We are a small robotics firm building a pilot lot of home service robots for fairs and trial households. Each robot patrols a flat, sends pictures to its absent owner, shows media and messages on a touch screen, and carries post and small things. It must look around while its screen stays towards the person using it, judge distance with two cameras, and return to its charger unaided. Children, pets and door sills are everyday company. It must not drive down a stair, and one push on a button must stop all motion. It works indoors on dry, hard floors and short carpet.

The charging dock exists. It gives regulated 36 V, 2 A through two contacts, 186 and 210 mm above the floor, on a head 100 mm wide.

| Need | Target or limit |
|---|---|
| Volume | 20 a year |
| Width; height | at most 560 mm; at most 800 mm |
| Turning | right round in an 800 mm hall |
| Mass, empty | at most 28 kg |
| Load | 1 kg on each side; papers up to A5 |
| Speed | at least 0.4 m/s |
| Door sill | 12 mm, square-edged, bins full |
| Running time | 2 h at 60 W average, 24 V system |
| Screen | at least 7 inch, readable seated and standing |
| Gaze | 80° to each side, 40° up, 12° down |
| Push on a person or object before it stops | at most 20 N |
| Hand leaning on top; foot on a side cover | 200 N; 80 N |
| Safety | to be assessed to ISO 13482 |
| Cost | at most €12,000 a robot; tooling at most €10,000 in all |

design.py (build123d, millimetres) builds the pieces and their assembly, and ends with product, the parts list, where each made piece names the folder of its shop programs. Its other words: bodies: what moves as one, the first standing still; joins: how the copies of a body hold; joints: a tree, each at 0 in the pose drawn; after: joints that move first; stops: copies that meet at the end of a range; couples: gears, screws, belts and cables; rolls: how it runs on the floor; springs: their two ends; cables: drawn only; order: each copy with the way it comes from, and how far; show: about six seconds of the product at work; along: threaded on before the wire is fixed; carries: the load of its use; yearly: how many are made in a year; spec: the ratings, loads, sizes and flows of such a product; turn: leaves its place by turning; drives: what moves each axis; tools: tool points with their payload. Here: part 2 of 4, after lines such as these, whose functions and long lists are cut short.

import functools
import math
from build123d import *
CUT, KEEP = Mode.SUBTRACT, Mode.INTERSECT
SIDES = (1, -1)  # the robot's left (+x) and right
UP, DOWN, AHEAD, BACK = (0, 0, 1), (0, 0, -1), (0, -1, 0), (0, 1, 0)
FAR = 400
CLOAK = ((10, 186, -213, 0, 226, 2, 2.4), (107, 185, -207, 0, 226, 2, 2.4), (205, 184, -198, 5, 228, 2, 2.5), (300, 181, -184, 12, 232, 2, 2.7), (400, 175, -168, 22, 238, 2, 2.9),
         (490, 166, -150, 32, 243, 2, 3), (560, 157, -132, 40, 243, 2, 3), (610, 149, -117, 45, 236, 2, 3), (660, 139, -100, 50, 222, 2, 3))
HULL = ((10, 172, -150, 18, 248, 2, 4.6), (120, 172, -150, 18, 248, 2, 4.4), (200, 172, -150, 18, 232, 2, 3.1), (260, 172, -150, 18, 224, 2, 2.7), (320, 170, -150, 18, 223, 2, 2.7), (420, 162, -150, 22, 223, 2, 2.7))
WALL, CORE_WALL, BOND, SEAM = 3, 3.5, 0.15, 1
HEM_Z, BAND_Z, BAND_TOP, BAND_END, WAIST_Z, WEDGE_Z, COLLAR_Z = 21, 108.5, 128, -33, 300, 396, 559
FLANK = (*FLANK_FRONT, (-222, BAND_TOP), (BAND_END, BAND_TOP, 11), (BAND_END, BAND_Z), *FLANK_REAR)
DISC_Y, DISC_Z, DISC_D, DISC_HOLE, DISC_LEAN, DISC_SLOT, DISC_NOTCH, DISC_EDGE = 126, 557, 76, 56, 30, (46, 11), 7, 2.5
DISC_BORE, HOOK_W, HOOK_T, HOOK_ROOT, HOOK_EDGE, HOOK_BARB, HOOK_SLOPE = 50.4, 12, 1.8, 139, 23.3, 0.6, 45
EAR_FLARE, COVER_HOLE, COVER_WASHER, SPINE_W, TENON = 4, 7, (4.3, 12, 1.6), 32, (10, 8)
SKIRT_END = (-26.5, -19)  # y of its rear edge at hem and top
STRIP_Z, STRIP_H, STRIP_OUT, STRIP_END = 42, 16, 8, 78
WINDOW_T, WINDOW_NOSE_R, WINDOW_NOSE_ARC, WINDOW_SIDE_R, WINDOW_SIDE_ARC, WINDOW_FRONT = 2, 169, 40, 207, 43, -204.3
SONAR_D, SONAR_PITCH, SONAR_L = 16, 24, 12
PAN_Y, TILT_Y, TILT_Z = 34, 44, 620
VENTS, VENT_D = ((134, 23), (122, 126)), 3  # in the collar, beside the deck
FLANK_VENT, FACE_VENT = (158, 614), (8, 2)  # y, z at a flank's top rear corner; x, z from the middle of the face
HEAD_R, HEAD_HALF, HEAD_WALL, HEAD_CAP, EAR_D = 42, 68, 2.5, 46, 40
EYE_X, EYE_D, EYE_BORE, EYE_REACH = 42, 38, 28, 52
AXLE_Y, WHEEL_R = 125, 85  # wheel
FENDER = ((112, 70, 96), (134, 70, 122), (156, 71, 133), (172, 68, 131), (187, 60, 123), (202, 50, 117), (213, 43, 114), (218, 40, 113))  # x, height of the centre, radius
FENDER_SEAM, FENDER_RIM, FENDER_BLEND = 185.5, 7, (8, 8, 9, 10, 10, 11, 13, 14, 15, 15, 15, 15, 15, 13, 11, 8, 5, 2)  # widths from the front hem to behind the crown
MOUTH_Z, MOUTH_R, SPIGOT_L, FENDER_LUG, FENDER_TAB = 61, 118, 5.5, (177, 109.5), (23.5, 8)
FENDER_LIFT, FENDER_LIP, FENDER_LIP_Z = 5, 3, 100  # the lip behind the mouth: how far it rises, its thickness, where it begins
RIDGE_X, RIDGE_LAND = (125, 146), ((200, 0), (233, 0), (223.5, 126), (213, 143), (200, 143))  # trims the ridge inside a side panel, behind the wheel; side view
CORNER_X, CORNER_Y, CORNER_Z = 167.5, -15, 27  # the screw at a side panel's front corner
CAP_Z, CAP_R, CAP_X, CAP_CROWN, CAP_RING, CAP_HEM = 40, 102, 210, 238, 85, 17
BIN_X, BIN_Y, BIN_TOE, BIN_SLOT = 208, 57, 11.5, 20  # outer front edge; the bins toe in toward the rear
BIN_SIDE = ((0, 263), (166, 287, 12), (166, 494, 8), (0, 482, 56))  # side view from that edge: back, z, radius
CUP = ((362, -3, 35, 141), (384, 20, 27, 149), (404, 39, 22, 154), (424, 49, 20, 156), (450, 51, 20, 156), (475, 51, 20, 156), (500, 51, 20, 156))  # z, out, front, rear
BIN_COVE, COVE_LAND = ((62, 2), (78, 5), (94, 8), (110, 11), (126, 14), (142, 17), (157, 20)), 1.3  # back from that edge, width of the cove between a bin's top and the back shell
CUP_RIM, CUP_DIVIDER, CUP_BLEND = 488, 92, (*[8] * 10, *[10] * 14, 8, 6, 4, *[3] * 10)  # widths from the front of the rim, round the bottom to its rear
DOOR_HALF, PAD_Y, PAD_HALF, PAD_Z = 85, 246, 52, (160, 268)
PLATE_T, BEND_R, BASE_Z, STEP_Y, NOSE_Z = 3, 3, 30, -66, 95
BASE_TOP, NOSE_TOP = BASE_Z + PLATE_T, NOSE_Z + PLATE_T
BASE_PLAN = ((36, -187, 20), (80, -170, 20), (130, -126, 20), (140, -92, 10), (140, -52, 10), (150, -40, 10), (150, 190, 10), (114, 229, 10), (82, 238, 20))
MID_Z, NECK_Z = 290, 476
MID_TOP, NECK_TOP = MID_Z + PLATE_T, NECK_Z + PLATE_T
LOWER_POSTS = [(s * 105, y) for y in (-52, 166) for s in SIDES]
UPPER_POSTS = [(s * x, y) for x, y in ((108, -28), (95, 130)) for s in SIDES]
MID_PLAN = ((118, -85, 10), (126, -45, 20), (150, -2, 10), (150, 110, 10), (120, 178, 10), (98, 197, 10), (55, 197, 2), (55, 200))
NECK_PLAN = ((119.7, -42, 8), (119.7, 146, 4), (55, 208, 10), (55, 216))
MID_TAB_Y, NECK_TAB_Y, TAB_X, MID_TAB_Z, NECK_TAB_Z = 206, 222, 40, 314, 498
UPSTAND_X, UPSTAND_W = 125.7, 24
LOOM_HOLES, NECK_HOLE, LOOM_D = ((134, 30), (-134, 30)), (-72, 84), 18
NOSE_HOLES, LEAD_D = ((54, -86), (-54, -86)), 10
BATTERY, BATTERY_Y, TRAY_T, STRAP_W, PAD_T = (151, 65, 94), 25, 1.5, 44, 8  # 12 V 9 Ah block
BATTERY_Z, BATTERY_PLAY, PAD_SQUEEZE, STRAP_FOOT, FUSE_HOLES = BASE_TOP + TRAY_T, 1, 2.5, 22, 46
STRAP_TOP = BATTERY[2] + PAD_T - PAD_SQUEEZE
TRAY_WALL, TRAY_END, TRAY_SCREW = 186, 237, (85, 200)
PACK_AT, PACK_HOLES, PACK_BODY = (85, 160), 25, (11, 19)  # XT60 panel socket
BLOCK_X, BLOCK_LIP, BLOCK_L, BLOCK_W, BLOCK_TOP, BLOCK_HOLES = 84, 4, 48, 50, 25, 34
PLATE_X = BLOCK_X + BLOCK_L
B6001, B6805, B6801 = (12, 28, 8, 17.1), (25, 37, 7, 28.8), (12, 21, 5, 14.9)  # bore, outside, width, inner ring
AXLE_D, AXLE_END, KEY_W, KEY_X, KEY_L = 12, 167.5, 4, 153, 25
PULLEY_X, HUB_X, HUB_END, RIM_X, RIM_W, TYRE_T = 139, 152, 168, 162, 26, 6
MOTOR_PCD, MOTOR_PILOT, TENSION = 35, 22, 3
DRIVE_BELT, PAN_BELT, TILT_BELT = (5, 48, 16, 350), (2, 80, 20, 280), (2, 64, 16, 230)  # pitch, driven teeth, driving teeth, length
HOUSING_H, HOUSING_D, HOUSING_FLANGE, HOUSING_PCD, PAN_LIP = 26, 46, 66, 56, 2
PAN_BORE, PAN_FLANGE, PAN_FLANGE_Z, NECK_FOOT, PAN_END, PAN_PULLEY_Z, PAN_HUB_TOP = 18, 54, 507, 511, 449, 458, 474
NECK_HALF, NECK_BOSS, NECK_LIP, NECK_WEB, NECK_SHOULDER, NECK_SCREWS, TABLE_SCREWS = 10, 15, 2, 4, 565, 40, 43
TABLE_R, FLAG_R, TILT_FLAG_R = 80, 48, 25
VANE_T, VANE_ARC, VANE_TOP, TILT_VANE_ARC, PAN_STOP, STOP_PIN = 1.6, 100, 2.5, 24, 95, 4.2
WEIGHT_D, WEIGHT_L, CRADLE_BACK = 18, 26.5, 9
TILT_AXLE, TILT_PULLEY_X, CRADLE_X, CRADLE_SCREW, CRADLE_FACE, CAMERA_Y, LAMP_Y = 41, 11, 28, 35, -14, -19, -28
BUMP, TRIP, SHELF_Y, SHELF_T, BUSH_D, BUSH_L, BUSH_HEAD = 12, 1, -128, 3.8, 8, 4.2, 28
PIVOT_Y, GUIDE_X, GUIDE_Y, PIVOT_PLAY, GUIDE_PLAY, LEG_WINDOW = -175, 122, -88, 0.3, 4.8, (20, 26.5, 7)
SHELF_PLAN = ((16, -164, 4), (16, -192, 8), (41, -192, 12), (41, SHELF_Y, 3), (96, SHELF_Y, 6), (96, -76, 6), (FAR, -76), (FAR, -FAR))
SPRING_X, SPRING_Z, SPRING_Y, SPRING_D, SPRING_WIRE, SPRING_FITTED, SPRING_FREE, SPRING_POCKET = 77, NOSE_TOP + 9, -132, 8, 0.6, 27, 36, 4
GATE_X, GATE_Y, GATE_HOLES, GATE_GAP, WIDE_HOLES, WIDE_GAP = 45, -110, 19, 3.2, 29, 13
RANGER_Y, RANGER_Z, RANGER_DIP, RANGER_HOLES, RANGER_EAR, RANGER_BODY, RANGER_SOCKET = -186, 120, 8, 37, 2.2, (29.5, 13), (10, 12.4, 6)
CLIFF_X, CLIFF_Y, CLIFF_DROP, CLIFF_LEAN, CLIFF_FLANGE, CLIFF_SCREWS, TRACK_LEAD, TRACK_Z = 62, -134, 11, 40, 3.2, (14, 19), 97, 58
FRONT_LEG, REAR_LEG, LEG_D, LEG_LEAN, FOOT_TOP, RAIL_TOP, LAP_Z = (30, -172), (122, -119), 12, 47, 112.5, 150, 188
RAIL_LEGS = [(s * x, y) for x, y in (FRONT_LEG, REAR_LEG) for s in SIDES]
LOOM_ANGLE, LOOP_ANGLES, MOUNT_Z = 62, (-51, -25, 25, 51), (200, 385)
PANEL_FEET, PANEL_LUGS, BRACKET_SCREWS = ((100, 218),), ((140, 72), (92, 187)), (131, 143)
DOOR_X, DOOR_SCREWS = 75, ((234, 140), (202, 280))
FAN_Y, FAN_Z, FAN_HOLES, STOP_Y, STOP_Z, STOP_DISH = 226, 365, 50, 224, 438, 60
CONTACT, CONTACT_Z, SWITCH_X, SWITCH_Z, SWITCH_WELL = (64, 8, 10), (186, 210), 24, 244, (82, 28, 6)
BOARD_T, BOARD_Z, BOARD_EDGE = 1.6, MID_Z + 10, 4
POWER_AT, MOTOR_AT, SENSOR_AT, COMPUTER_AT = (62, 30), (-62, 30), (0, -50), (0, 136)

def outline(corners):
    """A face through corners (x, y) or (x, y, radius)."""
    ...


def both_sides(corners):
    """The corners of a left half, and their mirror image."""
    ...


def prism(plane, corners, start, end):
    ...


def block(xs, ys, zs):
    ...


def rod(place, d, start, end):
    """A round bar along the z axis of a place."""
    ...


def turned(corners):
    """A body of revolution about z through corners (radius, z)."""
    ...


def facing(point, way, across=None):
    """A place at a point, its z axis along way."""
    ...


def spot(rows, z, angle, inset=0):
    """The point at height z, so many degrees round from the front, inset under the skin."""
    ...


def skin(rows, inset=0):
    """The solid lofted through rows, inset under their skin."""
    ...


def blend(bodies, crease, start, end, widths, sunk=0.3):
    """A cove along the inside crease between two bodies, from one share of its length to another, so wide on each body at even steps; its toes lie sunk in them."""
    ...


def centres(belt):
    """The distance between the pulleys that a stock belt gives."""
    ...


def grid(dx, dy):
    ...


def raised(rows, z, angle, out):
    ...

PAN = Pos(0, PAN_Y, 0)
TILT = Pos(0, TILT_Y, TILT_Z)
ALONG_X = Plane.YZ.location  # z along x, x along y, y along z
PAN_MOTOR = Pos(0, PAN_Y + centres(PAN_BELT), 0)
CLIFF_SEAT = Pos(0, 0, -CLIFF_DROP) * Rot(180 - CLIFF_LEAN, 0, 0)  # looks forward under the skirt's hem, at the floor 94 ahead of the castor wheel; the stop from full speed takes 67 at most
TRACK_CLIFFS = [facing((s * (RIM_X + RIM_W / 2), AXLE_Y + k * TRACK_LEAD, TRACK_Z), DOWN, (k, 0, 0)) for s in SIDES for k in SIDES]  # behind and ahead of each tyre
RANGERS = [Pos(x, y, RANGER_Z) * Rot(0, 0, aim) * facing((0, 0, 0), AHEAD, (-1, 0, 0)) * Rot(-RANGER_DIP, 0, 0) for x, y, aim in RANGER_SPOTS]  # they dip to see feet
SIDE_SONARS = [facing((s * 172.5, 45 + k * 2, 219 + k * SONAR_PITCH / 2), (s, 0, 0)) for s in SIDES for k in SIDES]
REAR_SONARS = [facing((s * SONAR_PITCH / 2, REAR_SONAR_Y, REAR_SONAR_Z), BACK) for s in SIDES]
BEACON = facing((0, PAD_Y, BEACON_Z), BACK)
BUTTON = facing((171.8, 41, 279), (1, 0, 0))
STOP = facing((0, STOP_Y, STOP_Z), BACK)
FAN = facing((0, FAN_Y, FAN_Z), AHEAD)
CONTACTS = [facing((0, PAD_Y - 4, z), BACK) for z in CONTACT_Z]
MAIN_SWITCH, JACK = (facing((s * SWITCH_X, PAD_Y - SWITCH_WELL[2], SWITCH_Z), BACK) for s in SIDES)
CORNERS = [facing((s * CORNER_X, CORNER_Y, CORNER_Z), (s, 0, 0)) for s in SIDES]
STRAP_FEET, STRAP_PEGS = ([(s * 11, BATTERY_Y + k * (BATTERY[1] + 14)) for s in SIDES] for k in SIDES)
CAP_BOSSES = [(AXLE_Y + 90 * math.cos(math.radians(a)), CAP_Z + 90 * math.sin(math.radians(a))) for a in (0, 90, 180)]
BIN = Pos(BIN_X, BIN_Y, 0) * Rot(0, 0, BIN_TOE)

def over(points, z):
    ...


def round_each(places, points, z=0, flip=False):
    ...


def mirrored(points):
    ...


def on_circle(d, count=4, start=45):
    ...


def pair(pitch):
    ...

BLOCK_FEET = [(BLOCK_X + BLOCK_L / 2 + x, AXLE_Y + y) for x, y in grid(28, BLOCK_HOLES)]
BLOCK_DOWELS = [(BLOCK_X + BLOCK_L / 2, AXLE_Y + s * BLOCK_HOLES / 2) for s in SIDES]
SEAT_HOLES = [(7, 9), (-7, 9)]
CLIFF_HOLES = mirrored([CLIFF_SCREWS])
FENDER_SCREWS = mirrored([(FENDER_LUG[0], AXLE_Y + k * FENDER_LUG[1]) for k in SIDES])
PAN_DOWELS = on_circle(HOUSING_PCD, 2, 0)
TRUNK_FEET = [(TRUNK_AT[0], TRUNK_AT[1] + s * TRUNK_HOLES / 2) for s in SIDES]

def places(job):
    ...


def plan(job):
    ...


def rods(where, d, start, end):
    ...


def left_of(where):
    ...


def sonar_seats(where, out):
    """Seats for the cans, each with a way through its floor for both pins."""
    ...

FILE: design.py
@functools.cache
def make_disc_left():
    """Shoulder cap with a finger slot and four notches to prise it off by; two hooks snap into the collar's ear, and cam out again at about 25 N."""
    axis = Pos(0, DISC_Y, DISC_Z) * ALONG_X
    run, outside, spigot = 1 / math.tan(math.radians(HOOK_SLOPE)), HOOK_EDGE - 0.3, DISC_BORE / 2 - 0.3
    inside, crest = outside - HOOK_T, UPSTAND_X - HOOK_BARB * run
    hook = ((180, 18), (180, outside), (UPSTAND_X + 0.3 * run, outside), (crest, HOOK_EDGE + HOOK_BARB), (crest - 0.5, HOOK_EDGE + HOOK_BARB), (crest - 4, outside - 0.5), (crest - 4, inside), (HOOK_ROOT, inside), (HOOK_ROOT, 18))
    with BuildPart() as stem:
        add(axis * turned(((spigot - 2.4, HOOK_ROOT + 1), (spigot - 0.8, HOOK_ROOT + 1), (spigot, HOOK_ROOT + 3), (spigot, 180), (spigot - 2.4, 180))))
        for k in SIDES:
            add(prism(Plane.XY, [(x, DISC_Y + k * y) for x, y in hook], DISC_Z - HOOK_W / 2, DISC_Z + HOOK_W / 2))
    with BuildPart() as backing:
        with BuildSketch(Plane(axis).offset(120)):
            SlotOverall(DISC_SLOT[0] + 3, DISC_SLOT[1] + 3, rotation=DISC_LEAN)
        extrude(amount=60)
        add(skin(CLOAK, WALL), mode=CUT)
    with BuildPart() as slot:
        with BuildSketch(Plane(axis).offset(120)):
            SlotOverall(*DISC_SLOT, rotation=DISC_LEAN)
        extrude(amount=60)
        add(skin(CLOAK), mode=CUT)
    with BuildPart() as p:
        add(rod(axis, DISC_D, 110, 180))
        add(skin(CLOAK, -3), mode=KEEP)
        fillet(p.faces().sort_by(Axis.X)[-1].edges(), DISC_EDGE)
        add(skin(CLOAK, -0.4) - stem.part - backing.part, mode=CUT)
        add([slot.part, *rods(round_each([axis], on_circle(DISC_D - 3, 4, DISC_LEAN + 45)), DISC_NOTCH, 110, 180)], mode=CUT)
    return p.part


def make_disc_right():
    return mirror(make_disc_left(), Plane.YZ)


def window_line(inset):
    """Plan of the window, inset from its outer face: a nose arc between two side arcs."""
    with BuildLine() as line:
        nose = CenterArc((0, WINDOW_FRONT + WINDOW_NOSE_R), WINDOW_NOSE_R - inset, -90 - WINDOW_NOSE_ARC, 2 * WINDOW_NOSE_ARC)
        for end, s in ((1, 1), (0, -1)):
            flat = Line(nose @ end, nose @ end + nose % end * (s * WINDOW_T * 1.5))
            JernArc(flat @ 1, flat % 1, WINDOW_SIDE_R - inset, s * WINDOW_SIDE_ARC)
    return Wire(line.edges())


def window_band(outer, inner, z0, z1):
    a, b = window_line(outer), window_line(inner)
    ends = [sorted((w @ 0, w @ 1), key=lambda v: v.X) for w in (a, b)]
    face = Face(Wire([*a.edges(), *b.edges(), *(Edge.make_line(p, q) for p, q in zip(*ends))]))
    return Solid.extrude(Pos(0, 0, z0) * face, (0, 0, z1 - z0))


def make_window():
    with BuildPart() as p:
        add(window_band(0, WINDOW_T, BAND_Z, BAND_TOP - 0.5))
        add(prism(Plane.YZ, ((-FAR, 0), (BAND_END - 0.7, 0), (BAND_END - 0.7, BAND_TOP - 0.5, 10.5), (-FAR, BAND_TOP - 0.5)), -FAR, FAR), mode=KEEP)
    return p.part


def make_window_rail():
    """Joins the flanks, backs the window and stands on the base plate."""
    top, (width, _, depth), (long, high) = BAND_TOP - 0.2, RANGER_SOCKET, (side / 2 + 0.4 for side in RANGER_BODY)
    band = lambda inner: [window_band(WINDOW_T + 0.1, inner, BAND_Z, top), window_band(WINDOW_T + 2.6, inner, top, top + 4)]
    with BuildPart() as lip:
        add(block((-FAR, FAR), (-FAR, BAND_END - 14), (top + 1, RAIL_TOP)))
        add([block((-SPINE_W / 2, SPINE_W / 2), (-FAR, 0), (RAIL_TOP, LAP_Z - 0.05)), block((-TENON[0] / 2, TENON[0] / 2), (-FAR, 0), (RAIL_TOP, LAP_Z + TENON[1]))])
        add(skin(CLOAK, WALL + BOND), mode=KEEP)
        add(skin(CLOAK, WALL + BOND + CORE_WALL), mode=CUT)
    with BuildPart() as cells:
        add([place * block((-24, 24), (-high - 2.5, 20), (RANGER_EAR, 60)) for place in RANGERS])
        for s in SIDES:  # arms of the legs
            add(Pos(s * FRONT_LEG[0], FRONT_LEG[1]) * block((-LEG_D / 2, LEG_D / 2), (-40, 0), (0, FOOT_TOP)))
            add(Pos(s * REAR_LEG[0], REAR_LEG[1]) * Rot(0, 0, s * LEG_LEAN) * block((-4, 4), (-40, 0), (0, top)))
        add(solid_of(band(60)), mode=KEEP)
    with BuildPart() as pockets:
        add([place * block((-long, long), (-high, high), (0, 60)) for place in RANGERS])
        add([place * block((-width / 2 - 1, width / 2 + 1), (-15, 0), (0, depth + 0.5)) for place in RANGERS])  # notches for the rangers' sockets
        add(block((-FAR, FAR), (-FAR, FAR), (0, BAND_Z + 1.5)), mode=CUT)
    with BuildPart() as p:
        add(band(WINDOW_T + 7))
        add(block((-FAR, FAR), (BAND_END - 12, FAR), (0, FAR)), mode=CUT)
        add(cells.part)
        add(rods(over(RAIL_LEGS[:2], 0), LEG_D, NOSE_TOP, FOOT_TOP) + rods(over(RAIL_LEGS[2:], 0), LEG_D, NOSE_TOP, top))  # the front legs end under the rangers
        add(lip.part)
        for angle in LOOP_ANGLES:  # eyes for cable ties
            eye = raised(CLOAK, RAIL_TOP - 7, angle, -WALL - CORE_WALL)
            add(eye * (block((-3, 3), (-5, 5), (-5, 1)) - block((-4, 4), (-2.5, 2.5), (-3, -1))))
        add(pockets.part, mode=CUT)
        add(rods(places("rangers"), 2.3, -10.5, 0) + rods(places("rail inserts"), 5, -10, 0), mode=CUT)
    return p.part


def make_skirt():
    """The bumper floats against two springs. It slides and turns on the middle bush alone, so no push wedges it and a push from the side swings it; the outer bushes,
    in wide windows, only hold it down and end its stroke. Its flags enter two slotted switches. The stroke stops the robot from 0.2 m/s, to which it slows
    wherever a ranger or sonar sees something within 0.5 m, and within 0.2 m it slows to 0.15 m/s."""
    shelf, stroke = NOSE_TOP + 0.2, BUSH_D + BUMP + 0.1
    with BuildPart() as room:
        add(skin(CLOAK, WALL))
        with BuildSketch(Plane.XY.offset(shelf)):
            add(outline(both_sides(SHELF_PLAN)))
        extrude(amount=SHELF_T, dir=UP, mode=CUT)
    with BuildPart() as p:
        add(prism(Plane.YZ, ((-FAR, HEM_Z), (SKIRT_END[0], HEM_Z, 14), (SKIRT_END[1], BAND_Z - 1.5), (-FAR, BAND_Z - 1.5)), -FAR, FAR))
        add(skin(CLOAK), mode=KEEP)
        add(room.part, mode=CUT)
        for s in SIDES:
            add(block((s * SPRING_X - 7, s * SPRING_X + 7), (SPRING_Y - 5, SPRING_Y + SPRING_POCKET), (shelf + 1, SPRING_Z + 7)))
            add(block((s * GATE_X - 0.75, s * GATE_X + 0.75), (SHELF_Y - 12, GATE_Y - TRIP), (shelf + SHELF_T, shelf + 10)))
            add(rod(facing((s * SPRING_X, SPRING_Y, SPRING_Z), BACK), SPRING_D + 1, 0, SPRING_POCKET), mode=CUT)
        with BuildSketch(Plane.XY.offset(shelf)):
            with Locations((0, PIVOT_Y - BUMP / 2)):
                SlotOverall(stroke + PIVOT_PLAY, BUSH_D + 2 * PIVOT_PLAY, rotation=90)
            with Locations(mirrored([(GUIDE_X, GUIDE_Y - BUMP / 2)])):
                RectangleRounded(BUSH_D + 2 * GUIDE_PLAY, stroke, BUSH_D / 2)
            with Locations(mirrored([(REAR_LEG[0], REAR_LEG[1] - BUMP / 2)])):  # for the rail's legs
                RectangleRounded(*LEG_WINDOW)
        extrude(amount=SHELF_T, mode=CUT)
    return p.part


def make_bumper_strip():
    """A half-round rubber strip that is bonded along the skirt."""
    wires = []
    for k in range(27):
        angle = STRIP_END * (k / 13 - 1)
        low, high = (spot(CLOAK, STRIP_Z + s * STRIP_H / 2, angle, -0.2) for s in (-1, 1))
        out = spot(CLOAK, STRIP_Z, angle, -STRIP_OUT)
        wires.append(Wire([Edge.make_three_point_arc(low, out, high), Edge.make_line(high, low)]))
    with BuildPart() as p:
        add(Solid.make_loft(wires))
        fillet(p.edges().filter_by(lambda e: STRIP_H + 1 < e.length < 2 * STRIP_H), STRIP_OUT / 2)
    return p.part


@functools.cache
def fender(inset=0):
    rows = [(x + inset * (x < 150), z, radius - inset) for x, z, radius in FENDER]
    return Solid.make_loft([Wire.make_circle(radius, Plane((x, AXLE_Y, z), x_dir=DOWN, z_dir=(1, 0, 0))) for x, z, radius in rows])


MOUTH = Pos(0, AXLE_Y, MOUTH_Z) * ALONG_X


@functools.cache
def wheel_room():
    """The room inside the fender, with a collar at its seam."""
    with BuildPart() as p:
        add(fender(4.5))
        add([block((CAP_X - 3, FAR), (-FAR, FAR), (-FAR, FAR)), block((0, FENDER[0][0] + 3), (-FAR, FAR), (-FAR, FAR))], mode=CUT)
        add(block((FENDER_SEAM - SPIGOT_L - 1, FENDER_SEAM + 3), (-FAR, FAR), (-FAR, FAR)) - rod(MOUTH, 2 * MOUTH_R - 5.4, 0, FAR), mode=CUT)
    return p.part


def fender_pads(xs, zs):
    return [block(xs, (AXLE_Y + k * (FENDER_LUG[1] - 5), AXLE_Y + k * FAR), zs) for k in SIDES]


@functools.cache
def side_panel():
    (foot_x, foot_y), lug = PANEL_FEET[0], sum(FENDER_TAB)
    with BuildPart() as room:
        add(wheel_room())
        add(skin(HULL, WALL))
        add([block((foot_x - 7, foot_x + 7), (foot_y - 7, FAR), (BASE_TOP, BASE_TOP + 12)), block((CORNER_X - 4, FAR), (CORNER_Y - 8, CORNER_Y + 8), (0, CORNER_Z + 9))], mode=CUT)  # feet and lugs
        (x0, y0), (x1, y1) = PANEL_LUGS
        add([block((x0 - 7, FAR), (y0 - 7, y0 + 7), (MID_Z - 12, MID_Z)), block((x1 - 6.5, x1 + 7), (y1 - 7, FAR), (MID_Z - 12, MID_Z))], mode=CUT)
        add([block((DOOR_HALF + 0.5, DOOR_HALF + 6), (y - 11, FAR), (z - 7, z + 7)) for y, z in DOOR_SCREWS], mode=CUT)
        add(rods(left_of(SIDE_SONARS), SONAR_D + 4, -SONAR_L - 2, 1), mode=CUT)
        add([place * block((-2, 2), (-40, 0), (-16, -2)) for place in left_of(TRACK_CLIFFS)], mode=CUT)  # webs to the cliff sensors' bars
    with BuildPart() as p:
        add(skin(HULL))
        add(fender())
        root = Wire(p.edges().filter_by(lambda e: (e @ 0.5).Z > HEM_Z and all(body.shell().distance_to(e @ 0.5) < 0.01 for body in (skin(HULL), fender()))))
        front = min((0, 1), key=lambda end: (root @ end).Y)
        add(blend((skin(HULL), fender()), root, abs(front - 0.012), abs(front - 0.7), FENDER_BLEND))
        add(prism(Plane.YZ, ((-28, HEM_Z), (FAR, HEM_Z), (FAR, WAIST_Z - 0.5), (BIN_Y + 8, WAIST_Z - 0.5), (BIN_Y + 8, WEDGE_Z + 4), (26, WEDGE_Z + 4)), DOOR_HALF, FENDER_SEAM - 0.3), mode=KEEP)
        add(room.part, mode=CUT)
        add(prism(Plane.YZ, RIDGE_LAND, *RIDGE_X), mode=CUT)
        add([rod(MOUTH, 2 * MOUTH_R, FENDER_SEAM - SPIGOT_L - 2, FAR), *(block((x - 6, FAR), (y - 5, y + 5), (0, lug + 1)) for x, y in FENDER_SCREWS[:2])], mode=CUT)  # for the fender's spigot and tabs
        add([pad & fender(2) for pad in fender_pads((FENDER_LUG[0] - 6, FENDER_SEAM - 1), (lug, lug + 12))])
        add([block((DOOR_X - 7, DOOR_HALF + 3), (y - 11, y), (z - 7, z + 7)) for y, z in DOOR_SCREWS])
        add([place * block((-22.5, 22.5), (-4.5, 4.5), (-11, 0)) for place in left_of(TRACK_CLIFFS)])
        add([*sonar_seats(left_of(SIDE_SONARS), 2), rod(CORNERS[0], 4.5, -5, 0), rod(CORNERS[0], 9, 0, 9)], mode=CUT)
        add(rods(left_of(places("foot inserts") + places("lug inserts") + places("door inserts") + places("fender inserts")), 5, -9.5, 0) + rods(left_of(places("track sensors")), 2.3, -11.5, 0), mode=CUT)
    return p.part


def make_fender():
    """Carries the wheel cap. It goes in low and is lifted, so that the lip of its spigot hooks behind the side panel's mouth; two screws through its feet keep it up.
    With it off, wheel and belt come out sideways."""
    cap, spigot, behind_mouth, (tab, thick) = Pos(0, AXLE_Y, CAP_Z) * ALONG_X, 2 * MOUTH_R - 0.6, FENDER_SEAM - SPIGOT_L - 1.3, FENDER_TAB
    with BuildPart() as kept:
        add(block((FENDER_SEAM + 0.3, FAR), (-FAR, FAR), (HEM_Z, FAR)))
        add(rod(MOUTH, spigot, FENDER_SEAM - SPIGOT_L, FAR) & block((0, FAR), (-FAR, FAR), (MOUTH_Z, FAR)))
    with BuildPart() as lip:
        add(rod(MOUTH, spigot, behind_mouth - FENDER_LIP, FENDER_SEAM - SPIGOT_L))
        add(rod(Pos(0, 0, FENDER_LIFT) * MOUTH, spigot, behind_mouth - FENDER_LIP, behind_mouth))
        add([rod(MOUTH, 2 * MOUTH_R - 5.4, 0, FAR), block((0, FAR), (-FAR, FAR), (-FAR, FENDER_LIP_Z))], mode=CUT)
    with BuildPart() as p:
        add(fender())
        fillet(p.faces().sort_by(Axis.X)[-1].edges(), FENDER_RIM)
        add(wheel_room(), mode=CUT)
        add(kept.part, mode=KEEP)
        add(lip.part)
        add([pad & fender(2) for pad in fender_pads((FENDER_SEAM + 0.3, CAP_X - 1), (tab, tab + thick))])  # feet, solid with the shell as far as its outer web
        add([block((FENDER_LUG[0] - 5, FENDER_SEAM + 3), (y - 4.5, y + 4.5), (tab, tab + thick)) for _, y in FENDER_SCREWS[:2]])
        add([rod(cap, 2 * CAP_R + 5, CAP_X, FAR), rod(cap, 160, CAP_X - 4, FAR)], mode=CUT)  # mouth for the wheel cap
        add(rods(left_of(places("caps")), 3.4, -4, 1) + rods(left_of(places("fenders")), 4.5, -thick, 0), mode=CUT)
    return p.part


def make_panel_bracket():
    """Stands on the base plate and reaches down beside it, for the screw at a side panel's front corner.."""
    edge, face, top = BASE_PLAN[5][0] + 1, CORNER_X - 4, BASE_TOP + 12
    with BuildPart() as p:
        with BuildSketch(Plane.XZ):
            add(outline(((BRACKET_SCREWS[0] - 5, BASE_TOP), (edge, BASE_TOP), (edge, HEM_Z + 1), (face, HEM_Z + 1), (face, top - 9), (face - 9, top), (BRACKET_SCREWS[0] - 5, top))))
        extrude(amount=5.5, both=True)
        add([rod(facing((face, 0, CORNER_Z), (1, 0, 0)), 5, -9.5, 0), *rods(over([(x, 0) for x in BRACKET_SCREWS], BASE_TOP), 2.3, 0, 11)], mode=CUT)
    return p.part


def make_side_panel_left():
    with BuildPart() as p:
        add(side_panel())
        add(rod(BUTTON, 16, -4, 0))
        add([rod(BUTTON, 10.3, -8, 2), rod(BUTTON, 16, 0, 3)], mode=CUT)  # seat of an M10 panel button
    return p.part


def make_side_panel_right():
    return mirror(side_panel(), Plane.YZ)


def make_wheel_cap():
    """Built with z outward and y up, about the centre of its rim."""
    shape = lambda t: ((0, CAP_X - t), (CAP_R - t, CAP_X - t), (CAP_R - t, CAP_X + 11 - t * 0.7, 8 - t), (62, CAP_CROWN - t, 160 - t), (0, CAP_CROWN - t))
    with BuildPart() as room:
        add(turned(shape(2.5)))
        add(rods([Pos(y - AXLE_Y, z - CAP_Z) for y, z in CAP_BOSSES], 7, CAP_X, FAR), mode=CUT)
        add(block((-FAR, FAR), (-FAR, CAP_HEM - CAP_Z + 2.5), (CAP_X, FAR)), mode=CUT)
    with BuildPart() as p:
        add(turned(shape(0)))
        add(room.part, mode=CUT)
        add(block((-FAR, FAR), (-FAR, CAP_HEM - CAP_Z), (0, FAR)), mode=CUT)
        add(turned(((CAP_RING - 0.6, CAP_X + 16.7), (CAP_RING + 0.6, CAP_X + 16.2), (CAP_RING + 0.6, FAR), (CAP_RING - 0.6, FAR))), mode=CUT)  # ring groove
        add(rods([Pos(y - AXLE_Y, z - CAP_Z) for y, z in CAP_BOSSES], 2.3, CAP_X, CAP_X + 9), mode=CUT)
    return p.part


def make_rear_door():
    well = lambda t: facing((0, PAD_Y, SWITCH_Z), BACK) * slab((SWITCH_WELL[0] + 2 * t, SWITCH_WELL[1] + 2 * t), -SWITCH_WELL[2] - t, 1, 4 + t)
    pad = lambda t: prism(Plane.XZ, [(x, z, 12 - t) for x, z in ((t - PAD_HALF, PAD_Z[0] + t), (PAD_HALF - t, PAD_Z[0] + t), (PAD_HALF - t, PAD_Z[1] - t), (t - PAD_HALF, PAD_Z[1] - t))], t - PAD_Y, -150)
    with BuildPart() as room:
        add(skin(HULL, WALL))
        add(pad(2))
        add(rods(places("door"), 14, -3, 30) + [c * block((-CONTACT[0] / 2 - 3, CONTACT[0] / 2 + 3), (-7, 7), (-4, 5)) for c in CONTACTS], mode=CUT)
        add([well(2), rod(BEACON, 10, -8, 1), *rods(REAR_SONARS, SONAR_D + 4, -SONAR_L - 2, 1)], mode=CUT)
    with BuildPart() as p:
        add(skin(HULL))
        add(pad(0))
        add(room.part, mode=CUT)
        add(block((0.5 - DOOR_HALF, DOOR_HALF - 0.5), (160, FAR), (HEM_Z, WAIST_Z - 0.5)), mode=KEEP)
        add(rods(places("door"), 4.5, -4, 0) + rods(places("door"), 9, 0, 30), mode=CUT)
        for place in CONTACTS:
            with BuildSketch(Plane(place)):
                SlotOverall(CONTACT[0] + 0.4, CONTACT[1] + 0.4)
            extrude(amount=5, mode=CUT)
        add([*rods(places("contacts"), 3.4, -5, 1), *sonar_seats(REAR_SONARS, 3), well(0), rod(BEACON, 6.2, -6, 1), rod(BEACON, 4.5, -9, 0)], mode=CUT)
        add([MAIN_SWITCH * block((-9.6, 9.6), (-6.5, 6.5), (-3, 1)), rod(JACK, 8.2, -3, 1)], mode=CUT)  # cut-outs of a 19 x 13 rocker and an M8 jack
        with BuildSketch(Plane.XZ.offset(-225)):  # air inlet
            with Locations((0, 98)), GridLocations(56, 9, 2, 6):
                SlotOverall(48, 4)
        extrude(amount=-40, mode=CUT)
    return p.part


def make_back_shell():
    with BuildPart() as room:
        add(skin(CLOAK, WALL))
        add(block((-FAR, FAR), (-FAR, FAR), (0, WAIST_Z + WALL)), mode=CUT)
        add(rods(places("back shell"), 14, -3.5, 40) + rods(places("fan"), 7, -20, -3.5) + rods(places("bins"), 11, -20, 0) + [rod(STOP, STOP_DISH + 2 * WALL, -WALL, 30)], mode=CUT)
        add(rods(places("shell socket"), 7, -40, -1), mode=CUT)
    with BuildPart() as p:
        with BuildSketch(Plane.YZ):
            add(outline(((BIN_Y - 4, WEDGE_Z), (BIN_Y - 4, WAIST_Z), (FAR, WAIST_Z), (FAR, 545), (250, 545), (120, 510), (30, 470), (30, WEDGE_Z))))
            add(offset(outline(FLANK), SEAM, mode=Mode.PRIVATE), mode=CUT)
        extrude(amount=FAR, both=True)
        add(skin(CLOAK), mode=KEEP)
        add(room.part, mode=CUT)
        add(skin(HULL, -0.5) & block((-FAR, FAR), (-FAR, FAR), (WAIST_Z - 1, WAIST_Z + WALL + 1)), mode=CUT)
        add(rods(places("back shell"), 4.5, -4, 0) + rods(places("back shell"), 9, 0, 40) + rods(places("bins"), 4.6, -20, 1) + rods(places("fan") + places("shell socket"), 2.3, -10.5, 0), mode=CUT)
        add([rod(STOP, STOP_DISH, 0, 30), rod(STOP, 16.3, -4, 1)], mode=CUT)  # dish for a 16 mm stop button, which stays short of the charging contacts
        with BuildSketch(Plane(FAN)):  # air outlet
            with GridLocations(0, 7, 1, 7):
                SlotOverall(40, 4)
        extrude(amount=-20, mode=CUT)
    return p.part


def cup(inset=0):
    """The cup outside a bin, about the bin's outer front edge."""
    rows = [(z + 1.5 * inset, out - inset * (out > 9), front + inset, rear - inset) for z, out, front, rear in CUP]
    return Solid.make_loft([Pos(0, 0, z) * outline(((-22, front - 6), (out, front + out / 6, 20 - inset), (out, rear - out / 6, 20 - inset), (-22, rear + 6))).outer_wire() for z, out, front, rear in rows])


def bin_cove():
    """Sweeps the top of a bin up into the back shell, about the bin's outer front edge; its upper edge keeps a land."""
    (rear, rear_top, _), (_, front_top, _) = BIN_SIDE[2:]
    sections = []
    for back, width in BIN_COVE:
        top = front_top + (rear_top - front_top) * back / rear
        low, high = (max(skin(CLOAK).find_intersection_points(Axis((BIN * Pos(0, back, z)).position, Plane(BIN).x_dir)), key=lambda hit: hit[0].X)[0] for z in (top, top + width))
        root, tip = ((BIN.inverse() * Pos(point)).position + (COVE_LAND, 0, 0) for point in (low, high))
        corners = (tip, tip - (4, 0, 0), root - (4, 0, 1.5), root + (width, 0, -1.5), root + (width, 0, -0.1))
        sections.append(Wire([Edge.make_bezier(corners[-1], root, tip), *(Edge.make_line(a, b) for a, b in zip(corners, corners[1:]))]))
    return Solid.make_loft(sections)

@functools.cache
def make_bin_left():
    """A flat pocket for papers with a divided cup outside it; its inner side follows the back shell."""
    (front, low), (rear, rear_low, _), (_, rear_top, _), (_, front_top, bend) = BIN_SIDE
    side = lambda t: ((front + t, low + 1.2 * t), (rear - t, rear_low + 0.9 * t, 12 - t), (rear - t, rear_top - t, 8 - t), (front + t, front_top - t, bend - t))
    flat = block((-100, 0), (-FAR, FAR), (0, 600))
    with BuildPart() as bulge:
        add(cup())
        add(blend((cup(), flat), Wire((cup() & flat).edges().filter_by(lambda e: abs((e @ 0.5).X) < 0.01 and (e @ 0.5).Z < CUP[-1][0] - 1)), 0.01, 0.99, CUP_BLEND))
        add(prism(Plane.YZ, ((0, 300), (rear, 300), (rear, CUP_RIM + 1), (50, CUP_RIM - 4, 40), (10, CUP_RIM - 34), (0, 440)), -2, FAR), mode=KEEP)
    with BuildPart() as shape:
        with BuildSketch(Plane.YZ):
            add(outline(side(0)))
        extrude(amount=100, dir=(-1, 0, 0))
        fillet(shape.faces().sort_by(Axis.X)[-1].edges(), 3)
        add([bulge.part, bin_cove()])
        add(cup(WALL) - [block((-FAR, 0), (-FAR, FAR), (0, 600)), block((0, FAR), (CUP_DIVIDER, CUP_DIVIDER + WALL), (0, 600))], mode=CUT)
    with BuildPart() as hollows:
        add(BIN * prism(Plane.YZ, ((front + WALL, low + 4), (rear - WALL, rear_low + 3), (rear - WALL, 520), (front - 5, 520), (front - 5, 446), (front + WALL, 446)), -WALL - BIN_SLOT, -WALL))
        add([skin(CLOAK, -2.4), rod(left_of(places("bins"))[-1], 10, -23, 0)], mode=CUT)
        add(BIN * prism(Plane.YZ, side(WALL), -110, -2 * WALL - BIN_SLOT) - rods(left_of(places("bins")), 10, -60, 0))
    with BuildPart() as p:
        add(BIN * shape.part)
        add(hollows.part, mode=CUT)
        add(skin(CLOAK, -0.2), mode=CUT)
        add(rods(left_of(places("bins")), 3.3, -20.5, 0), mode=CUT)
    return p.part


def make_bin_right():
    return mirror(make_bin_left(), Plane.YZ)


# ======== Head, built about the tilt axis

def sector(start, end, x0, x1, radius=FAR):
    """A wedge about the tilt axis, in degrees from straight ahead over the top."""
    return prism(Plane.YZ, [(0, 0), *((-radius * math.cos(a), radius * math.sin(a)) for a in (math.radians(start + (end - start) * k / 3) for k in range(4)))], x0, x1)


def barrel(inset=0):
    radius, half = HEAD_R - inset, HEAD_HALF - inset
    return ALONG_X * turned(((0, -half), (radius, -half, 20 - inset), (radius, half, 20 - inset), (0, half)))


def head_room():
    with BuildPart() as p:
        add(barrel(HEAD_WALL))
        add([rod(TILT.inverse() * place, 7, -40, -4) for place in places("face")] + [rod(TILT.inverse() * place, 5, -16, -BOARD_T) for place in places("lamp board")], mode=CUT)
        add([rod(TILT.inverse() * place, 10, -3, 30) for place in places("back of head")], mode=CUT)
    return p.part


@functools.cache
def head_shell():
    eyes = [facing((s * EYE_X, 0, 0), AHEAD) for s in SIDES]
    with BuildPart() as p:
        add(barrel())
        add(ALONG_X * turned(((30, -HEAD_CAP - 4), (HEAD_R + 3, -HEAD_CAP, 2), (HEAD_R + 3, HEAD_CAP, 2), (30, HEAD_CAP + 4))) & sector(50, 170, -FAR, FAR))  # raised crown
        add([eye * turned(((0, 20), (EYE_D / 2 + 2.5, 20), (EYE_D / 2 - 0.5, EYE_REACH - 6), (0, EYE_REACH - 6))) for eye in eyes])
        add(head_room(), mode=CUT)
        add(rods(eyes, EYE_BORE + 4.2, 18, 60) + [rod(ALONG_X, 20.4, -FAR, FAR) - rod(ALONG_X, 30, -60, 60)], mode=CUT)
        add([sector(203, 307, -22, 25), sector(-45, 48, -3.6, 3.6)], mode=CUT)  # slots for the lamp strip and for the neck, which their ends meet 6 degrees past the range
        add([sector(197, 313, -22, -NECK_HALF - 0.5), sector(197, 313, NECK_HALF + 0.5, 25)], mode=CUT)  # longer at the belt and the cables
        add([rod(TILT.inverse() * place, 2.3, -14.5, 0) for place in places("face")] + [rod(TILT.inverse() * place, 1.75, -7.5, 0) for place in places("lamp board")], mode=CUT)
        add([rod(TILT.inverse() * place, d, a, b) for place in places("back of head") for d, a, b in ((3.4, -4, 0), (6.5, 0, 30))], mode=CUT)
    return p.part


def make_face_shell():
    with BuildPart() as p:
        add(head_shell())
        add(block((-FAR, FAR), (-0.15, FAR), (-FAR, FAR)), mode=CUT)
        add(rod(facing((FACE_VENT[0], 0, FACE_VENT[1]), AHEAD), VENT_D, HEAD_R - 4, FAR), mode=CUT)
    return p.part


def make_head_back():
    with BuildPart() as p:
        add(head_shell())
        add(block((-FAR, FAR), (-FAR, 0.15), (-FAR, FAR)), mode=CUT)
    return p.part


def make_ear():
    """Its groove is caught between the two shells of the head."""
    r, inside = EAR_D / 2, -HEAD_WALL - 0.2
    with BuildPart() as p:
        add(turned(((0, inside - 2), (13, inside - 2), (13, inside), (10, inside), (10, 0.1), (r, 0.1), (r, 3, 1.5), (r - 4, 3), (r - 4, 2), (r - 5, 2), (r - 5, 3), (0, 3.6))))
    return p.part


def make_lamp_strip():
    with BuildPart() as p:
        add(ALONG_X * turned(((HEAD_R - 4, -5.5), (HEAD_R - HEAD_WALL - 0.1, -5.5), (HEAD_R - HEAD_WALL - 0.1, -3.4), (HEAD_R, -3.4), (HEAD_R, 3.4), (HEAD_R - HEAD_WALL - 0.1, 3.4), (HEAD_R - HEAD_WALL - 0.1, 5.5), (HEAD_R - 4, 5.5))))
        add(prism(Plane.YZ, ((0, -27.5), (-60, -27.5), (-60, 29), (0, 29)), -9, 9), mode=KEEP)
    return p.part


def make_cradle():
    """Carries one camera and one end of both shells on the tilt axle."""
    with BuildPart() as p:
        with BuildSketch(Plane.YZ.offset(CRADLE_X)):
            add(outline(((CRADLE_FACE, -9), (CRADLE_BACK, -9, 2), (CRADLE_BACK, 9, 2), (CRADLE_FACE, 9))))
        extrude(amount=TILT_AXLE - CRADLE_X + 2, dir=(1, 0, 0))
        add(block((EYE_X - 17, EYE_X + 17), (CRADLE_FACE, CRADLE_FACE + 4), (-17, 17)))
        add(block((EYE_X - 10, EYE_X + 6), (CRADLE_FACE, CRADLE_FACE + 4), (-27, 27)))
        add(block((24, 36), (CRADLE_FACE, 2.5), (TILT_FLAG_R - 3.5, TILT_FLAG_R + 2)))
        add(sector(90 - TILT_VANE_ARC, 90, NECK_HALF + 5, 25) & (rod(ALONG_X, 2 * TILT_FLAG_R + VANE_T, 0, FAR) - rod(ALONG_X, 2 * TILT_FLAG_R - VANE_T, 0, FAR)))
        add(rod(facing((50, CRADLE_FACE, 0), BACK), 8, 1, 34))
        posts = [facing((EYE_X + x, CAMERA_Y, z), BACK) for x, z in grid(28, 28)]
        add(rods(posts, 5, 0, 6))  # they hold the board's back 5 mm off the plate
        add(rods(posts, 1.75, 0, 6.5) + [rod(ALONG_X, B6801[0] + 0.15, 0, TILT_AXLE), rod(ALONG_X, 23.4, 0, CRADLE_X), rod(facing((CRADLE_SCREW, 0, 0), BACK), 3.4, 0, 10), rod(facing((50, 20, 0), BACK), 2.3, -8, 1)], mode=CUT)
        add(rods([facing((EYE_X + 1, 0, s * 22), AHEAD) for s in SIDES], 3.4, 0, 20), mode=CUT)
        add([facing((EYE_X + 5, 0, s * 12), AHEAD) * slab((10, 5), 0, 20, 1) for s in SIDES], mode=CUT)  # ways for the camera's plug
    return p.part


def make_counterweight():  # two of them balance the cameras and the face
    with BuildPart() as p:
        add(lathed(COUNTERWEIGHT))
    return p.part


def make_turntable():
    with BuildPart() as p:
        with BuildSketch(Plane.XY.offset(NECK_SHOULDER)):
            with Locations((0, PAN_Y)):
                Circle(TABLE_R)
            with Locations((0, TILT_Y)):
                RectangleRounded(52, 2 * NECK_BOSS + 3, 3, mode=CUT)
                with Locations([(x, NECK_BOSS) for x, _ in pair(35)]):  # ways for the head's cables
                    RectangleRounded(15, 13, 3, mode=CUT)
            with Locations(plan("turntable")):
                Circle(1.7, mode=CUT)
        extrude(amount=3)
    return p.part


def make_spring_seat():
    with BuildPart() as p:
        with BuildSketch(), Locations((0, 10 - SPRING_POCKET)):
            RectangleRounded(24, 20, 3)
        extrude(amount=SPRING_Z - NOSE_TOP + 7)
        add([rod(facing((0, 0, SPRING_Z - NOSE_TOP), AHEAD), SPRING_D + 1, 0, SPRING_POCKET), *rods(over(SEAT_HOLES, 0), 2.3, 0, 11.5)], mode=CUT)
    return p.part


def make_cliff_bracket():
    """Hangs under the nose of the base plate and aims a cliff sensor forward.."""
    with BuildPart() as p:
        with BuildSketch(Plane(CLIFF_SEAT)):
            RectangleRounded(RANGER_HOLES + 8, 10, 2)
        extrude(amount=-30)
        split(bisect_by=Plane.XY, keep=Keep.BOTTOM)
        with BuildSketch(), Locations((0, CLIFF_SCREWS[1] / 2 + 2)):
            RectangleRounded(RANGER_HOLES + 12, CLIFF_SCREWS[1] + 6, 3)
            with Locations([(x, y - CLIFF_SCREWS[1] / 2 - 2) for x, y in CLIFF_HOLES]):
                Circle(1.7, mode=CUT)
        extrude(amount=-CLIFF_FLANGE)
        add(rods(round_each([CLIFF_SEAT], pair(RANGER_HOLES)), 2.3, -9, 0), mode=CUT)
    return p.part



def flange(plane, at, z, height, start, end, way=1, t=PLATE_T, r=BEND_R):
    """A flange bent up from a sheet whose underside is at z; at is its outer face, way the side that it lies on."""
    with BuildSketch(plane.offset(start)) as section:
        with Locations((at - way * (r + t), z + r + t)):
            Circle(r + t)
            Circle(r, mode=CUT)
            Rectangle(r + t, r + t, align=(Align.MIN if way > 0 else Align.MAX, Align.MAX), mode=KEEP)
        with Locations((at - way * t / 2, z + r + t)):
            Rectangle(t, height - r - t, align=(Align.CENTER, Align.MIN))
    return Solid.extrude(section.sketch.face(), plane.z_dir * (end - start))


def make_base_plate():
    r, t = BEND_R, PLATE_T
    with BuildPart() as p:
        with BuildSketch(Plane.YZ):  # the nose is stepped up over the castor
            add(outline(((FAR, BASE_Z), (FAR, BASE_TOP), (STEP_Y, BASE_TOP, r), (STEP_Y, NOSE_TOP, r + t), (-FAR, NOSE_TOP), (-FAR, NOSE_Z), (STEP_Y - t, NOSE_Z, r), (STEP_Y - t, BASE_Z, r + t))))
        extrude(amount=FAR, both=True)
        with BuildSketch():
            add(outline(both_sides(BASE_PLAN)))
            for d, jobs in ((5.5, ("blocks", "lower posts")), (4.5, ("guides", "pegs", "panel feet")), (COVER_HOLE, ("rail",)), (3.4, ("spring seats", "brackets")),
                            (3, ("cliff brackets", "bumper switches", "rollers", "tray")), (4.1, ("dowels",)), (4.2, ("charger standoffs",)), (5.4, ("strap nuts",)), (6.4, ("castor nuts",))):
                with Locations([point for job in jobs for point in plan(job)]):
                    Circle(d / 2, mode=CUT)
            with Locations(*NOSE_HOLES):
                Circle(LEAD_D / 2, mode=CUT)
        extrude(amount=FAR, mode=KEEP)
    return p.part


def make_middle_deck():
    with BuildPart() as p:
        with BuildSketch(Plane.XY.offset(MID_Z)):
            add(outline(both_sides(MID_PLAN)))
            for d, points in ((5.5, LOWER_POSTS + UPPER_POSTS), (4.5, plan("panel lugs")), (4.2, plan("standoffs") + TRUNK_FEET), (3, plan("pack socket")), (LOOM_D, LOOM_HOLES), (44, (POWER_AT, MOTOR_AT, *((x, COMPUTER_AT[1]) for x in (-34, 34))))):
                with Locations(*points):
                    Circle(d / 2, mode=CUT)
            with Locations(PACK_AT):
                RectangleRounded(PACK_BODY[0] + 0.4, PACK_BODY[1] + 0.4, 1, mode=CUT)
        extrude(amount=PLATE_T)
        add(flange(Plane.YZ, MID_TAB_Y, MID_Z, MID_TAB_Z + 10 - MID_Z, -MID_PLAN[-1][0], MID_PLAN[-1][0]))
        add(rods(places("middle tab nuts"), 5.4, -4, 1), mode=CUT)
    return p.part


def make_neck_deck():
    with BuildPart() as p:
        with BuildSketch(Plane.XY.offset(NECK_Z)):
            add(outline(both_sides(NECK_PLAN)))
            for d, points in ((5.5, UPPER_POSTS), (4.5, plan("pan housing")), (3, plan("pan switch")), (4.1, plan("pan dowels")), (STOP_PIN, plan("pan stops")), (B6805[1] - 4, [(0, PAN_Y)]), (LOOM_D, [NECK_HOLE])):
                with Locations(*points):
                    Circle(d / 2, mode=CUT)
            with Locations(plan("pan motor")):  # slots to tension the belt
                SlotOverall(3.4 + TENSION, 3.4, rotation=90, mode=CUT)
            with Locations((0, PAN_MOTOR.position.Y)):
                SlotOverall(22.5 + TENSION, 22.5, rotation=90, mode=CUT)
        extrude(amount=PLATE_T)
        add(flange(Plane.YZ, NECK_TAB_Y, NECK_Z, NECK_TAB_Z + 10 - NECK_Z, -NECK_PLAN[-1][0], NECK_PLAN[-1][0]))
        add([flange(Plane.XZ, s * UPSTAND_X, NECK_Z, DISC_Z + 18 - NECK_Z, -DISC_Y - UPSTAND_W / 2, UPSTAND_W / 2 - DISC_Y, s) for s in SIDES])
        add(rods(places("neck tab nuts") + places("upstand nuts"), 5.4, -4, 1), mode=CUT)
    return p.part


def post_section():
    """A 20 x 20 profile with four 6 mm slots."""
    slot = ((10, -3), (8.2, -3), (8.2, -5.5), (6.8, -5.5), (4, -2.7), (4, 2.7), (6.8, 5.5), (8.2, 5.5), (8.2, 3), (10, 3), (10, 9), (9, 10))
    return [(x * c - y * s, x * s + y * c) for c, s in ((1, 0), (0, 1), (-1, 0), (0, -1)) for x, y in slot]


def post(length):
    with BuildPart() as p:
        with BuildSketch():
            Polygon(*post_section(), align=None)
            Circle(2.1, mode=CUT)
        extrude(amount=length)
        add([rod(Pos(), 5, 0, 14), rod(Pos(0, 0, length), 5, -14, 0)], mode=CUT)  # M5
    return p.part


def make_lower_post():
    return post(MID_Z - BASE_TOP)


def make_upper_post():
    return post(NECK_Z - MID_TOP)


def make_battery_tray():
    """A flush track from the batteries' place to the rear door."""
    half, t, front, (x, y) = BATTERY[0] / 2 + TRAY_T, TRAY_T, BATTERY_Y - BATTERY[1], TRAY_SCREW
    side = ((26, front - STRAP_FOOT, 4), (34, front), (half - t, front), (half - t, y - 8, 2), (x + 6, y - 8, 3), (x + 6, y + 8, 3), (half, y + 8, 2), (half, TRAY_END, 4))
    with BuildPart() as p:
        with BuildSketch(Plane.XY.offset(BASE_TOP)):
            add(outline(both_sides(side)))
            for d, points in ((4.5, STRAP_FEET), (BUSH_D + 0.4, STRAP_PEGS), (3.4, plan("tray"))):
                with Locations(points):
                    Circle(d / 2, mode=CUT)
        extrude(amount=t)
        add([flange(Plane.XZ, s * (half + t), BASE_TOP, 24, -TRAY_WALL, -front, s, t, t) for s in SIDES])
    return p.part


def make_battery_strap():
    """Its front foot slides under two coned pegs, which draw it down: with the two rear screws out and the pack's plug pulled, it draws both blocks out through the rear door."""
    t, inner, foot, lift = TRAY_T, BATTERY[1] + BATTERY_PLAY, BATTERY[1] + STRAP_FOOT, BUSH_L - 2 * TRAY_T
    outside = lambda s, z: ((s * foot, z), (s * foot, z + t), (s * (inner + t), z + t, t), (s * (inner + t), STRAP_TOP + t, 2 * t))
    inside = lambda s, z: ((s * inner, z, 2 * t), (s * inner, STRAP_TOP, t))
    with BuildPart() as p:
        with BuildSketch(Plane.YZ):
            add(outline((*outside(1, 0), *outside(-1, lift)[::-1], *inside(-1, lift), *inside(1, 0)[::-1])))
        extrude(amount=STRAP_W / 2, both=True)
        with BuildSketch():
            with Locations([(x, y - BATTERY_Y) for x, y in STRAP_FEET]):
                Circle(2.25)
            with Locations([(x, y - BATTERY_Y - 8) for x, y in STRAP_PEGS]):
                SlotOverall(BUSH_D + 17.6, BUSH_D + 0.6, rotation=90)
        extrude(amount=5, mode=CUT)
        add(rods([Pos(x, y - BATTERY_Y, STRAP_TOP) for x, y in plan("fuse nuts")], 5.4, 0, t), mode=CUT)
    return p.part


def make_battery_pad():
    with BuildPart() as p:
        with BuildSketch():
            RectangleRounded(STRAP_W, 2 * BATTERY[1] - 10, 3)
            with Locations([(x, y - BATTERY_Y) for x, y in plan("fuse nuts")]):
                Circle(5, mode=CUT)
        extrude(amount=PAD_T)
    return p.part


# ======== Wheel drives, built with z outward along the axle and y up

def block_outline():
    return ((-BLOCK_W / 2, BASE_TOP - WHEEL_R), (BLOCK_W / 2, BASE_TOP - WHEEL_R), (BLOCK_W / 2, BLOCK_TOP, 6), (-BLOCK_W / 2, BLOCK_TOP, 6))


def block_holes(job):
    return [facing((y - AXLE_Y, BASE_TOP - WHEEL_R, x), BACK) for x, y in (BLOCK_FEET if job == "feet" else BLOCK_DOWELS)]


def make_bearing_block():
    with BuildPart() as p:
        with BuildSketch(Plane.XY.offset(BLOCK_X)):
            add(outline(block_outline()))
            Circle(B6001[1] / 2 - 2, mode=CUT)
        extrude(amount=BLOCK_L)
        with Locations((0, 0, PLATE_X)):
            Hole(B6001[1] / 2, BLOCK_L - BLOCK_LIP)  # seat of two 6001 bearings, 28 H7
            with Locations(grid(BLOCK_HOLES, BLOCK_HOLES)):
                Hole(2, 10)  # M4
        add(Pos(0, 0, PLATE_X) * turned(((0, -0.5), (B6001[1] / 2, -0.5), (B6001[1] / 2 + 0.5, 0), (0, 0))), mode=CUT)  # lead-in
        add(rods(block_holes("feet"), 5, 0, 12) + rods(block_holes("dowels"), 4, 0, 9), mode=CUT)
    return p.part


def make_motor_plate():
    rise = centres(DRIVE_BELT)
    with BuildPart() as p:
        with BuildSketch(Plane.XY.offset(PLATE_X)):
            add(outline(both_sides(((BLOCK_W / 2, -BLOCK_TOP, 6), (BLOCK_W / 2, rise + 24, 10)))))
            Circle(B6001[1] / 2 - 2, mode=CUT)
            with Locations(grid(BLOCK_HOLES, BLOCK_HOLES)):
                Circle(2.25, mode=CUT)
            with Locations((0, rise)):  # slots to tension the belt
                SlotOverall(MOTOR_PILOT + 0.4 + TENSION, MOTOR_PILOT + 0.4, rotation=90, mode=CUT)
                with Locations(on_circle(MOTOR_PCD)):
                    SlotOverall(4.4 + TENSION, 4.4, rotation=90, mode=CUT)
        extrude(amount=PLATE_T)
    return p.part


def keyway(depth):
    with BuildSketch(Plane.XZ.offset(depth - AXLE_D / 2)) as slot:
        with Locations((0, KEY_X)):
            SlotOverall(KEY_L, KEY_W, rotation=90)
    return slot.sketch.face()


# Turned pieces: outer and inner profile (radius, z), each from the low end to the high one
AXLE = (((7.5, BLOCK_X + 1), (8, BLOCK_X + 1.5), (8, BLOCK_X + BLOCK_LIP), (AXLE_D / 2, BLOCK_X + BLOCK_LIP), (AXLE_D / 2, AXLE_END - 0.5), (AXLE_D / 2 - 0.5, AXLE_END)), ())
WHEEL = (((13.5, HUB_X), (14, HUB_X + 0.5), (14, RIM_X), (WHEEL_R - TYRE_T - 1, RIM_X), (WHEEL_R - TYRE_T, RIM_X + 1), (WHEEL_R - TYRE_T, RIM_X + RIM_W - 1), (WHEEL_R - TYRE_T - 1, RIM_X + RIM_W)),
         ((AXLE_D / 2 + 0.01, HUB_X), (AXLE_D / 2 + 0.01, HUB_END), (WHEEL_R - TYRE_T - 7, HUB_END), (WHEEL_R - TYRE_T - 4, HUB_END + 3), (WHEEL_R - TYRE_T - 4, RIM_X + RIM_W)))
PAN_HOUSING = (((HOUSING_FLANGE / 2, 0), (HOUSING_FLANGE / 2, 8), (HOUSING_D / 2, 8), (HOUSING_D / 2, HOUSING_H - 0.5), (HOUSING_D / 2 - 0.5, HOUSING_H)),
               ((B6805[1] / 2 + 0.5, 0), (B6805[1] / 2, 0.5), (B6805[1] / 2, HOUSING_H - PAN_LIP), (B6805[1] / 2 - 2, HOUSING_H - PAN_LIP), (B6805[1] / 2 - 2, HOUSING_H)))
PAN_SEAT = NECK_TOP + HOUSING_H - PAN_LIP
PAN_SHAFT = (((11.5, PAN_END), (12.5, PAN_END + 1), (12.5, PAN_PULLEY_Z - 0.5), (11.4, PAN_PULLEY_Z - 0.5), (11.4, PAN_PULLEY_Z + 2.5), (12.5, PAN_PULLEY_Z + 2.5), (12.5, PAN_SEAT), (14.2, PAN_SEAT),
              (14.2, PAN_FLANGE_Z), (PAN_FLANGE / 2, PAN_FLANGE_Z), (PAN_FLANGE / 2, NECK_FOOT)),
             ((PAN_BORE / 2 + 1, PAN_END), (PAN_BORE / 2, PAN_END + 1), (PAN_BORE / 2, NECK_FOOT - 1), (PAN_BORE / 2 + 1, NECK_FOOT)))  # M25 x 1.5 for a KM5 nut
TILT_SHAFT = (((5.5, -TILT_AXLE), (6, 0.5 - TILT_AXLE), (6, -NECK_HALF - 4), (7.3, -NECK_HALF - 4), (7.3, -NECK_HALF), (6, -NECK_HALF), (6, TILT_AXLE - 0.5), (5.5, TILT_AXLE)), ())
GUIDE_BUSH = (((BUSH_D / 2, 0), (BUSH_D / 2, BUSH_L), (BUSH_HEAD / 2, BUSH_L), (BUSH_HEAD / 2, 7.5), (BUSH_HEAD / 2 - 0.5, 8)), ((2, 0), (2, 8)))  # M4
STRAP_PEG = (((BUSH_D / 2, 0), (BUSH_D / 2, BUSH_L - 0.2), (10, 7.5), (10, 8.5), (9.5, 9)), ((2, 0), (2, 9)))  # M4
COUNTERWEIGHT = (((6.5, 0), (6.5, 3), (WEIGHT_D / 2, 3), (WEIGHT_D / 2, WEIGHT_L - 1), (WEIGHT_D / 2 - 1, WEIGHT_L)), ((1.7, 0), (1.7, WEIGHT_L)))
EYE_RING = (((EYE_BORE / 2 + 2, -4), (EYE_BORE / 2 + 2, 0), (EYE_D / 2, 0), (EYE_D / 2, 4.5), (EYE_D / 2 - 1.5, 6)), ((EYE_BORE / 2, -4), (EYE_BORE / 2, 5), (EYE_BORE / 2 + 1, 6)))
SLEEVES = {"axle_sleeve": (12.1, 16, 28), "block_sleeve": (24, 27.9, 28), "axle_shim": (12.1, 16, PULLEY_X - PLATE_X), "pan_sleeve": (25.1, 28.5, 10), "housing_sleeve": (33, 36.9, 10), "pan_shim": (25.1, 28.5, NECK_TOP - PAN_HUB_TOP),
           "tilt_sleeve": (12.1, 14.6, 8), "neck_sleeve": (18, 20.9, 8), "tilt_shim": (12.1, 14.6, TILT_PULLEY_X - NECK_HALF + NECK_LIP)}  # bore, outside, length


def lathed(profile):
    outer, inner = profile
    return turned((*outer, *(reversed(inner) if inner else ((0, outer[-1][1]), (0, outer[0][1])))))


def sleeve(name):
    bore, outside, length = SLEEVES[name]
    with BuildPart() as p:
        with BuildSketch():
            Circle(outside / 2)
            Circle(bore / 2, mode=CUT)
        extrude(amount=length)
    return p.part


def make_axle_sleeve():
    return sleeve("axle_sleeve")


def make_block_sleeve():
    return sleeve("block_sleeve")


def make_axle_shim():
    return sleeve("axle_shim")


def make_pan_sleeve():
    return sleeve("pan_sleeve")


def make_housing_sleeve():
    return sleeve("housing_sleeve")


def make_pan_shim():
    return sleeve("pan_shim")


def make_tilt_sleeve():
    return sleeve("tilt_sleeve")


def make_neck_sleeve():
    return sleeve("neck_sleeve")


def make_tilt_shim():
    return sleeve("tilt_shim")


def make_axle():
    with BuildPart() as p:
        add(lathed(AXLE))  # 12 h6, a push fit in two 6001 bearings
        extrude(keyway(2.5), amount=5, dir=BACK, mode=CUT)  # for a 4 x 4 key, DIN 6885
        with Locations((0, 0, AXLE_END)):
            Hole(2.5, 13.5)  # M5
    return p.part


def make_wheel():
    with BuildPart() as p:
        add(lathed(WHEEL))
        add(block((-KEY_W / 2, KEY_W / 2), (0, AXLE_D / 2 + 1.8), (HUB_X, HUB_END)), mode=CUT)  # keyway, DIN 6885
    return p.part


def make_tyre():
    with BuildPart() as p:
        with BuildSketch(Plane.XZ):
            add(outline(((WHEEL_R - TYRE_T + 0.05, RIM_X), (WHEEL_R, RIM_X, 4), (WHEEL_R, RIM_X + RIM_W, 4), (WHEEL_R - TYRE_T + 0.05, RIM_X + RIM_W))))
        revolve(axis=Axis.Z)
    return p.part


def make_guide_bush():
    with BuildPart() as p:
        add(lathed(GUIDE_BUSH))
    return p.part


def make_strap_peg():
    with BuildPart() as p:
        add(lathed(STRAP_PEG))
    return p.part


def make_bumper_spring():
    with BuildPart() as p:
        with BuildSketch():
            Circle(SPRING_D / 2)
            Circle(SPRING_D / 2 - SPRING_WIRE, mode=CUT)
        extrude(amount=SPRING_FITTED)
    return p.part


def make_charging_contact():
    length, width, height = CONTACT
    with BuildPart() as p:
        with BuildSketch():
            SlotOverall(length, width)
        extrude(amount=height)
        with Locations(pair(44)):
            Hole(1.5, 5)  # M3
    return p.part


# ======== Neck

def make_pan_housing():
    with BuildPart() as p:
        add(lathed(PAN_HOUSING))  # seat of two 6805 bearings, 37 H7
        with Locations(on_circle(HOUSING_PCD)):
            Hole(2)  # M4
        with Locations(PAN_DOWELS):
            Hole(2)  # 4 H7
    return p.part


def make_pan_shaft():
    with BuildPart() as p:
        add(lathed(PAN_SHAFT))
        with Locations([PAN.inverse() * place for place in places("neck")]):
            CounterSinkHole(2.25, 4.5, 5, 90)
        with Locations([(x, y - PAN_Y, NECK_FOOT) for x, y in plan("pan flag")]):
            Hole(1.5, 4)  # M3
    return p.part
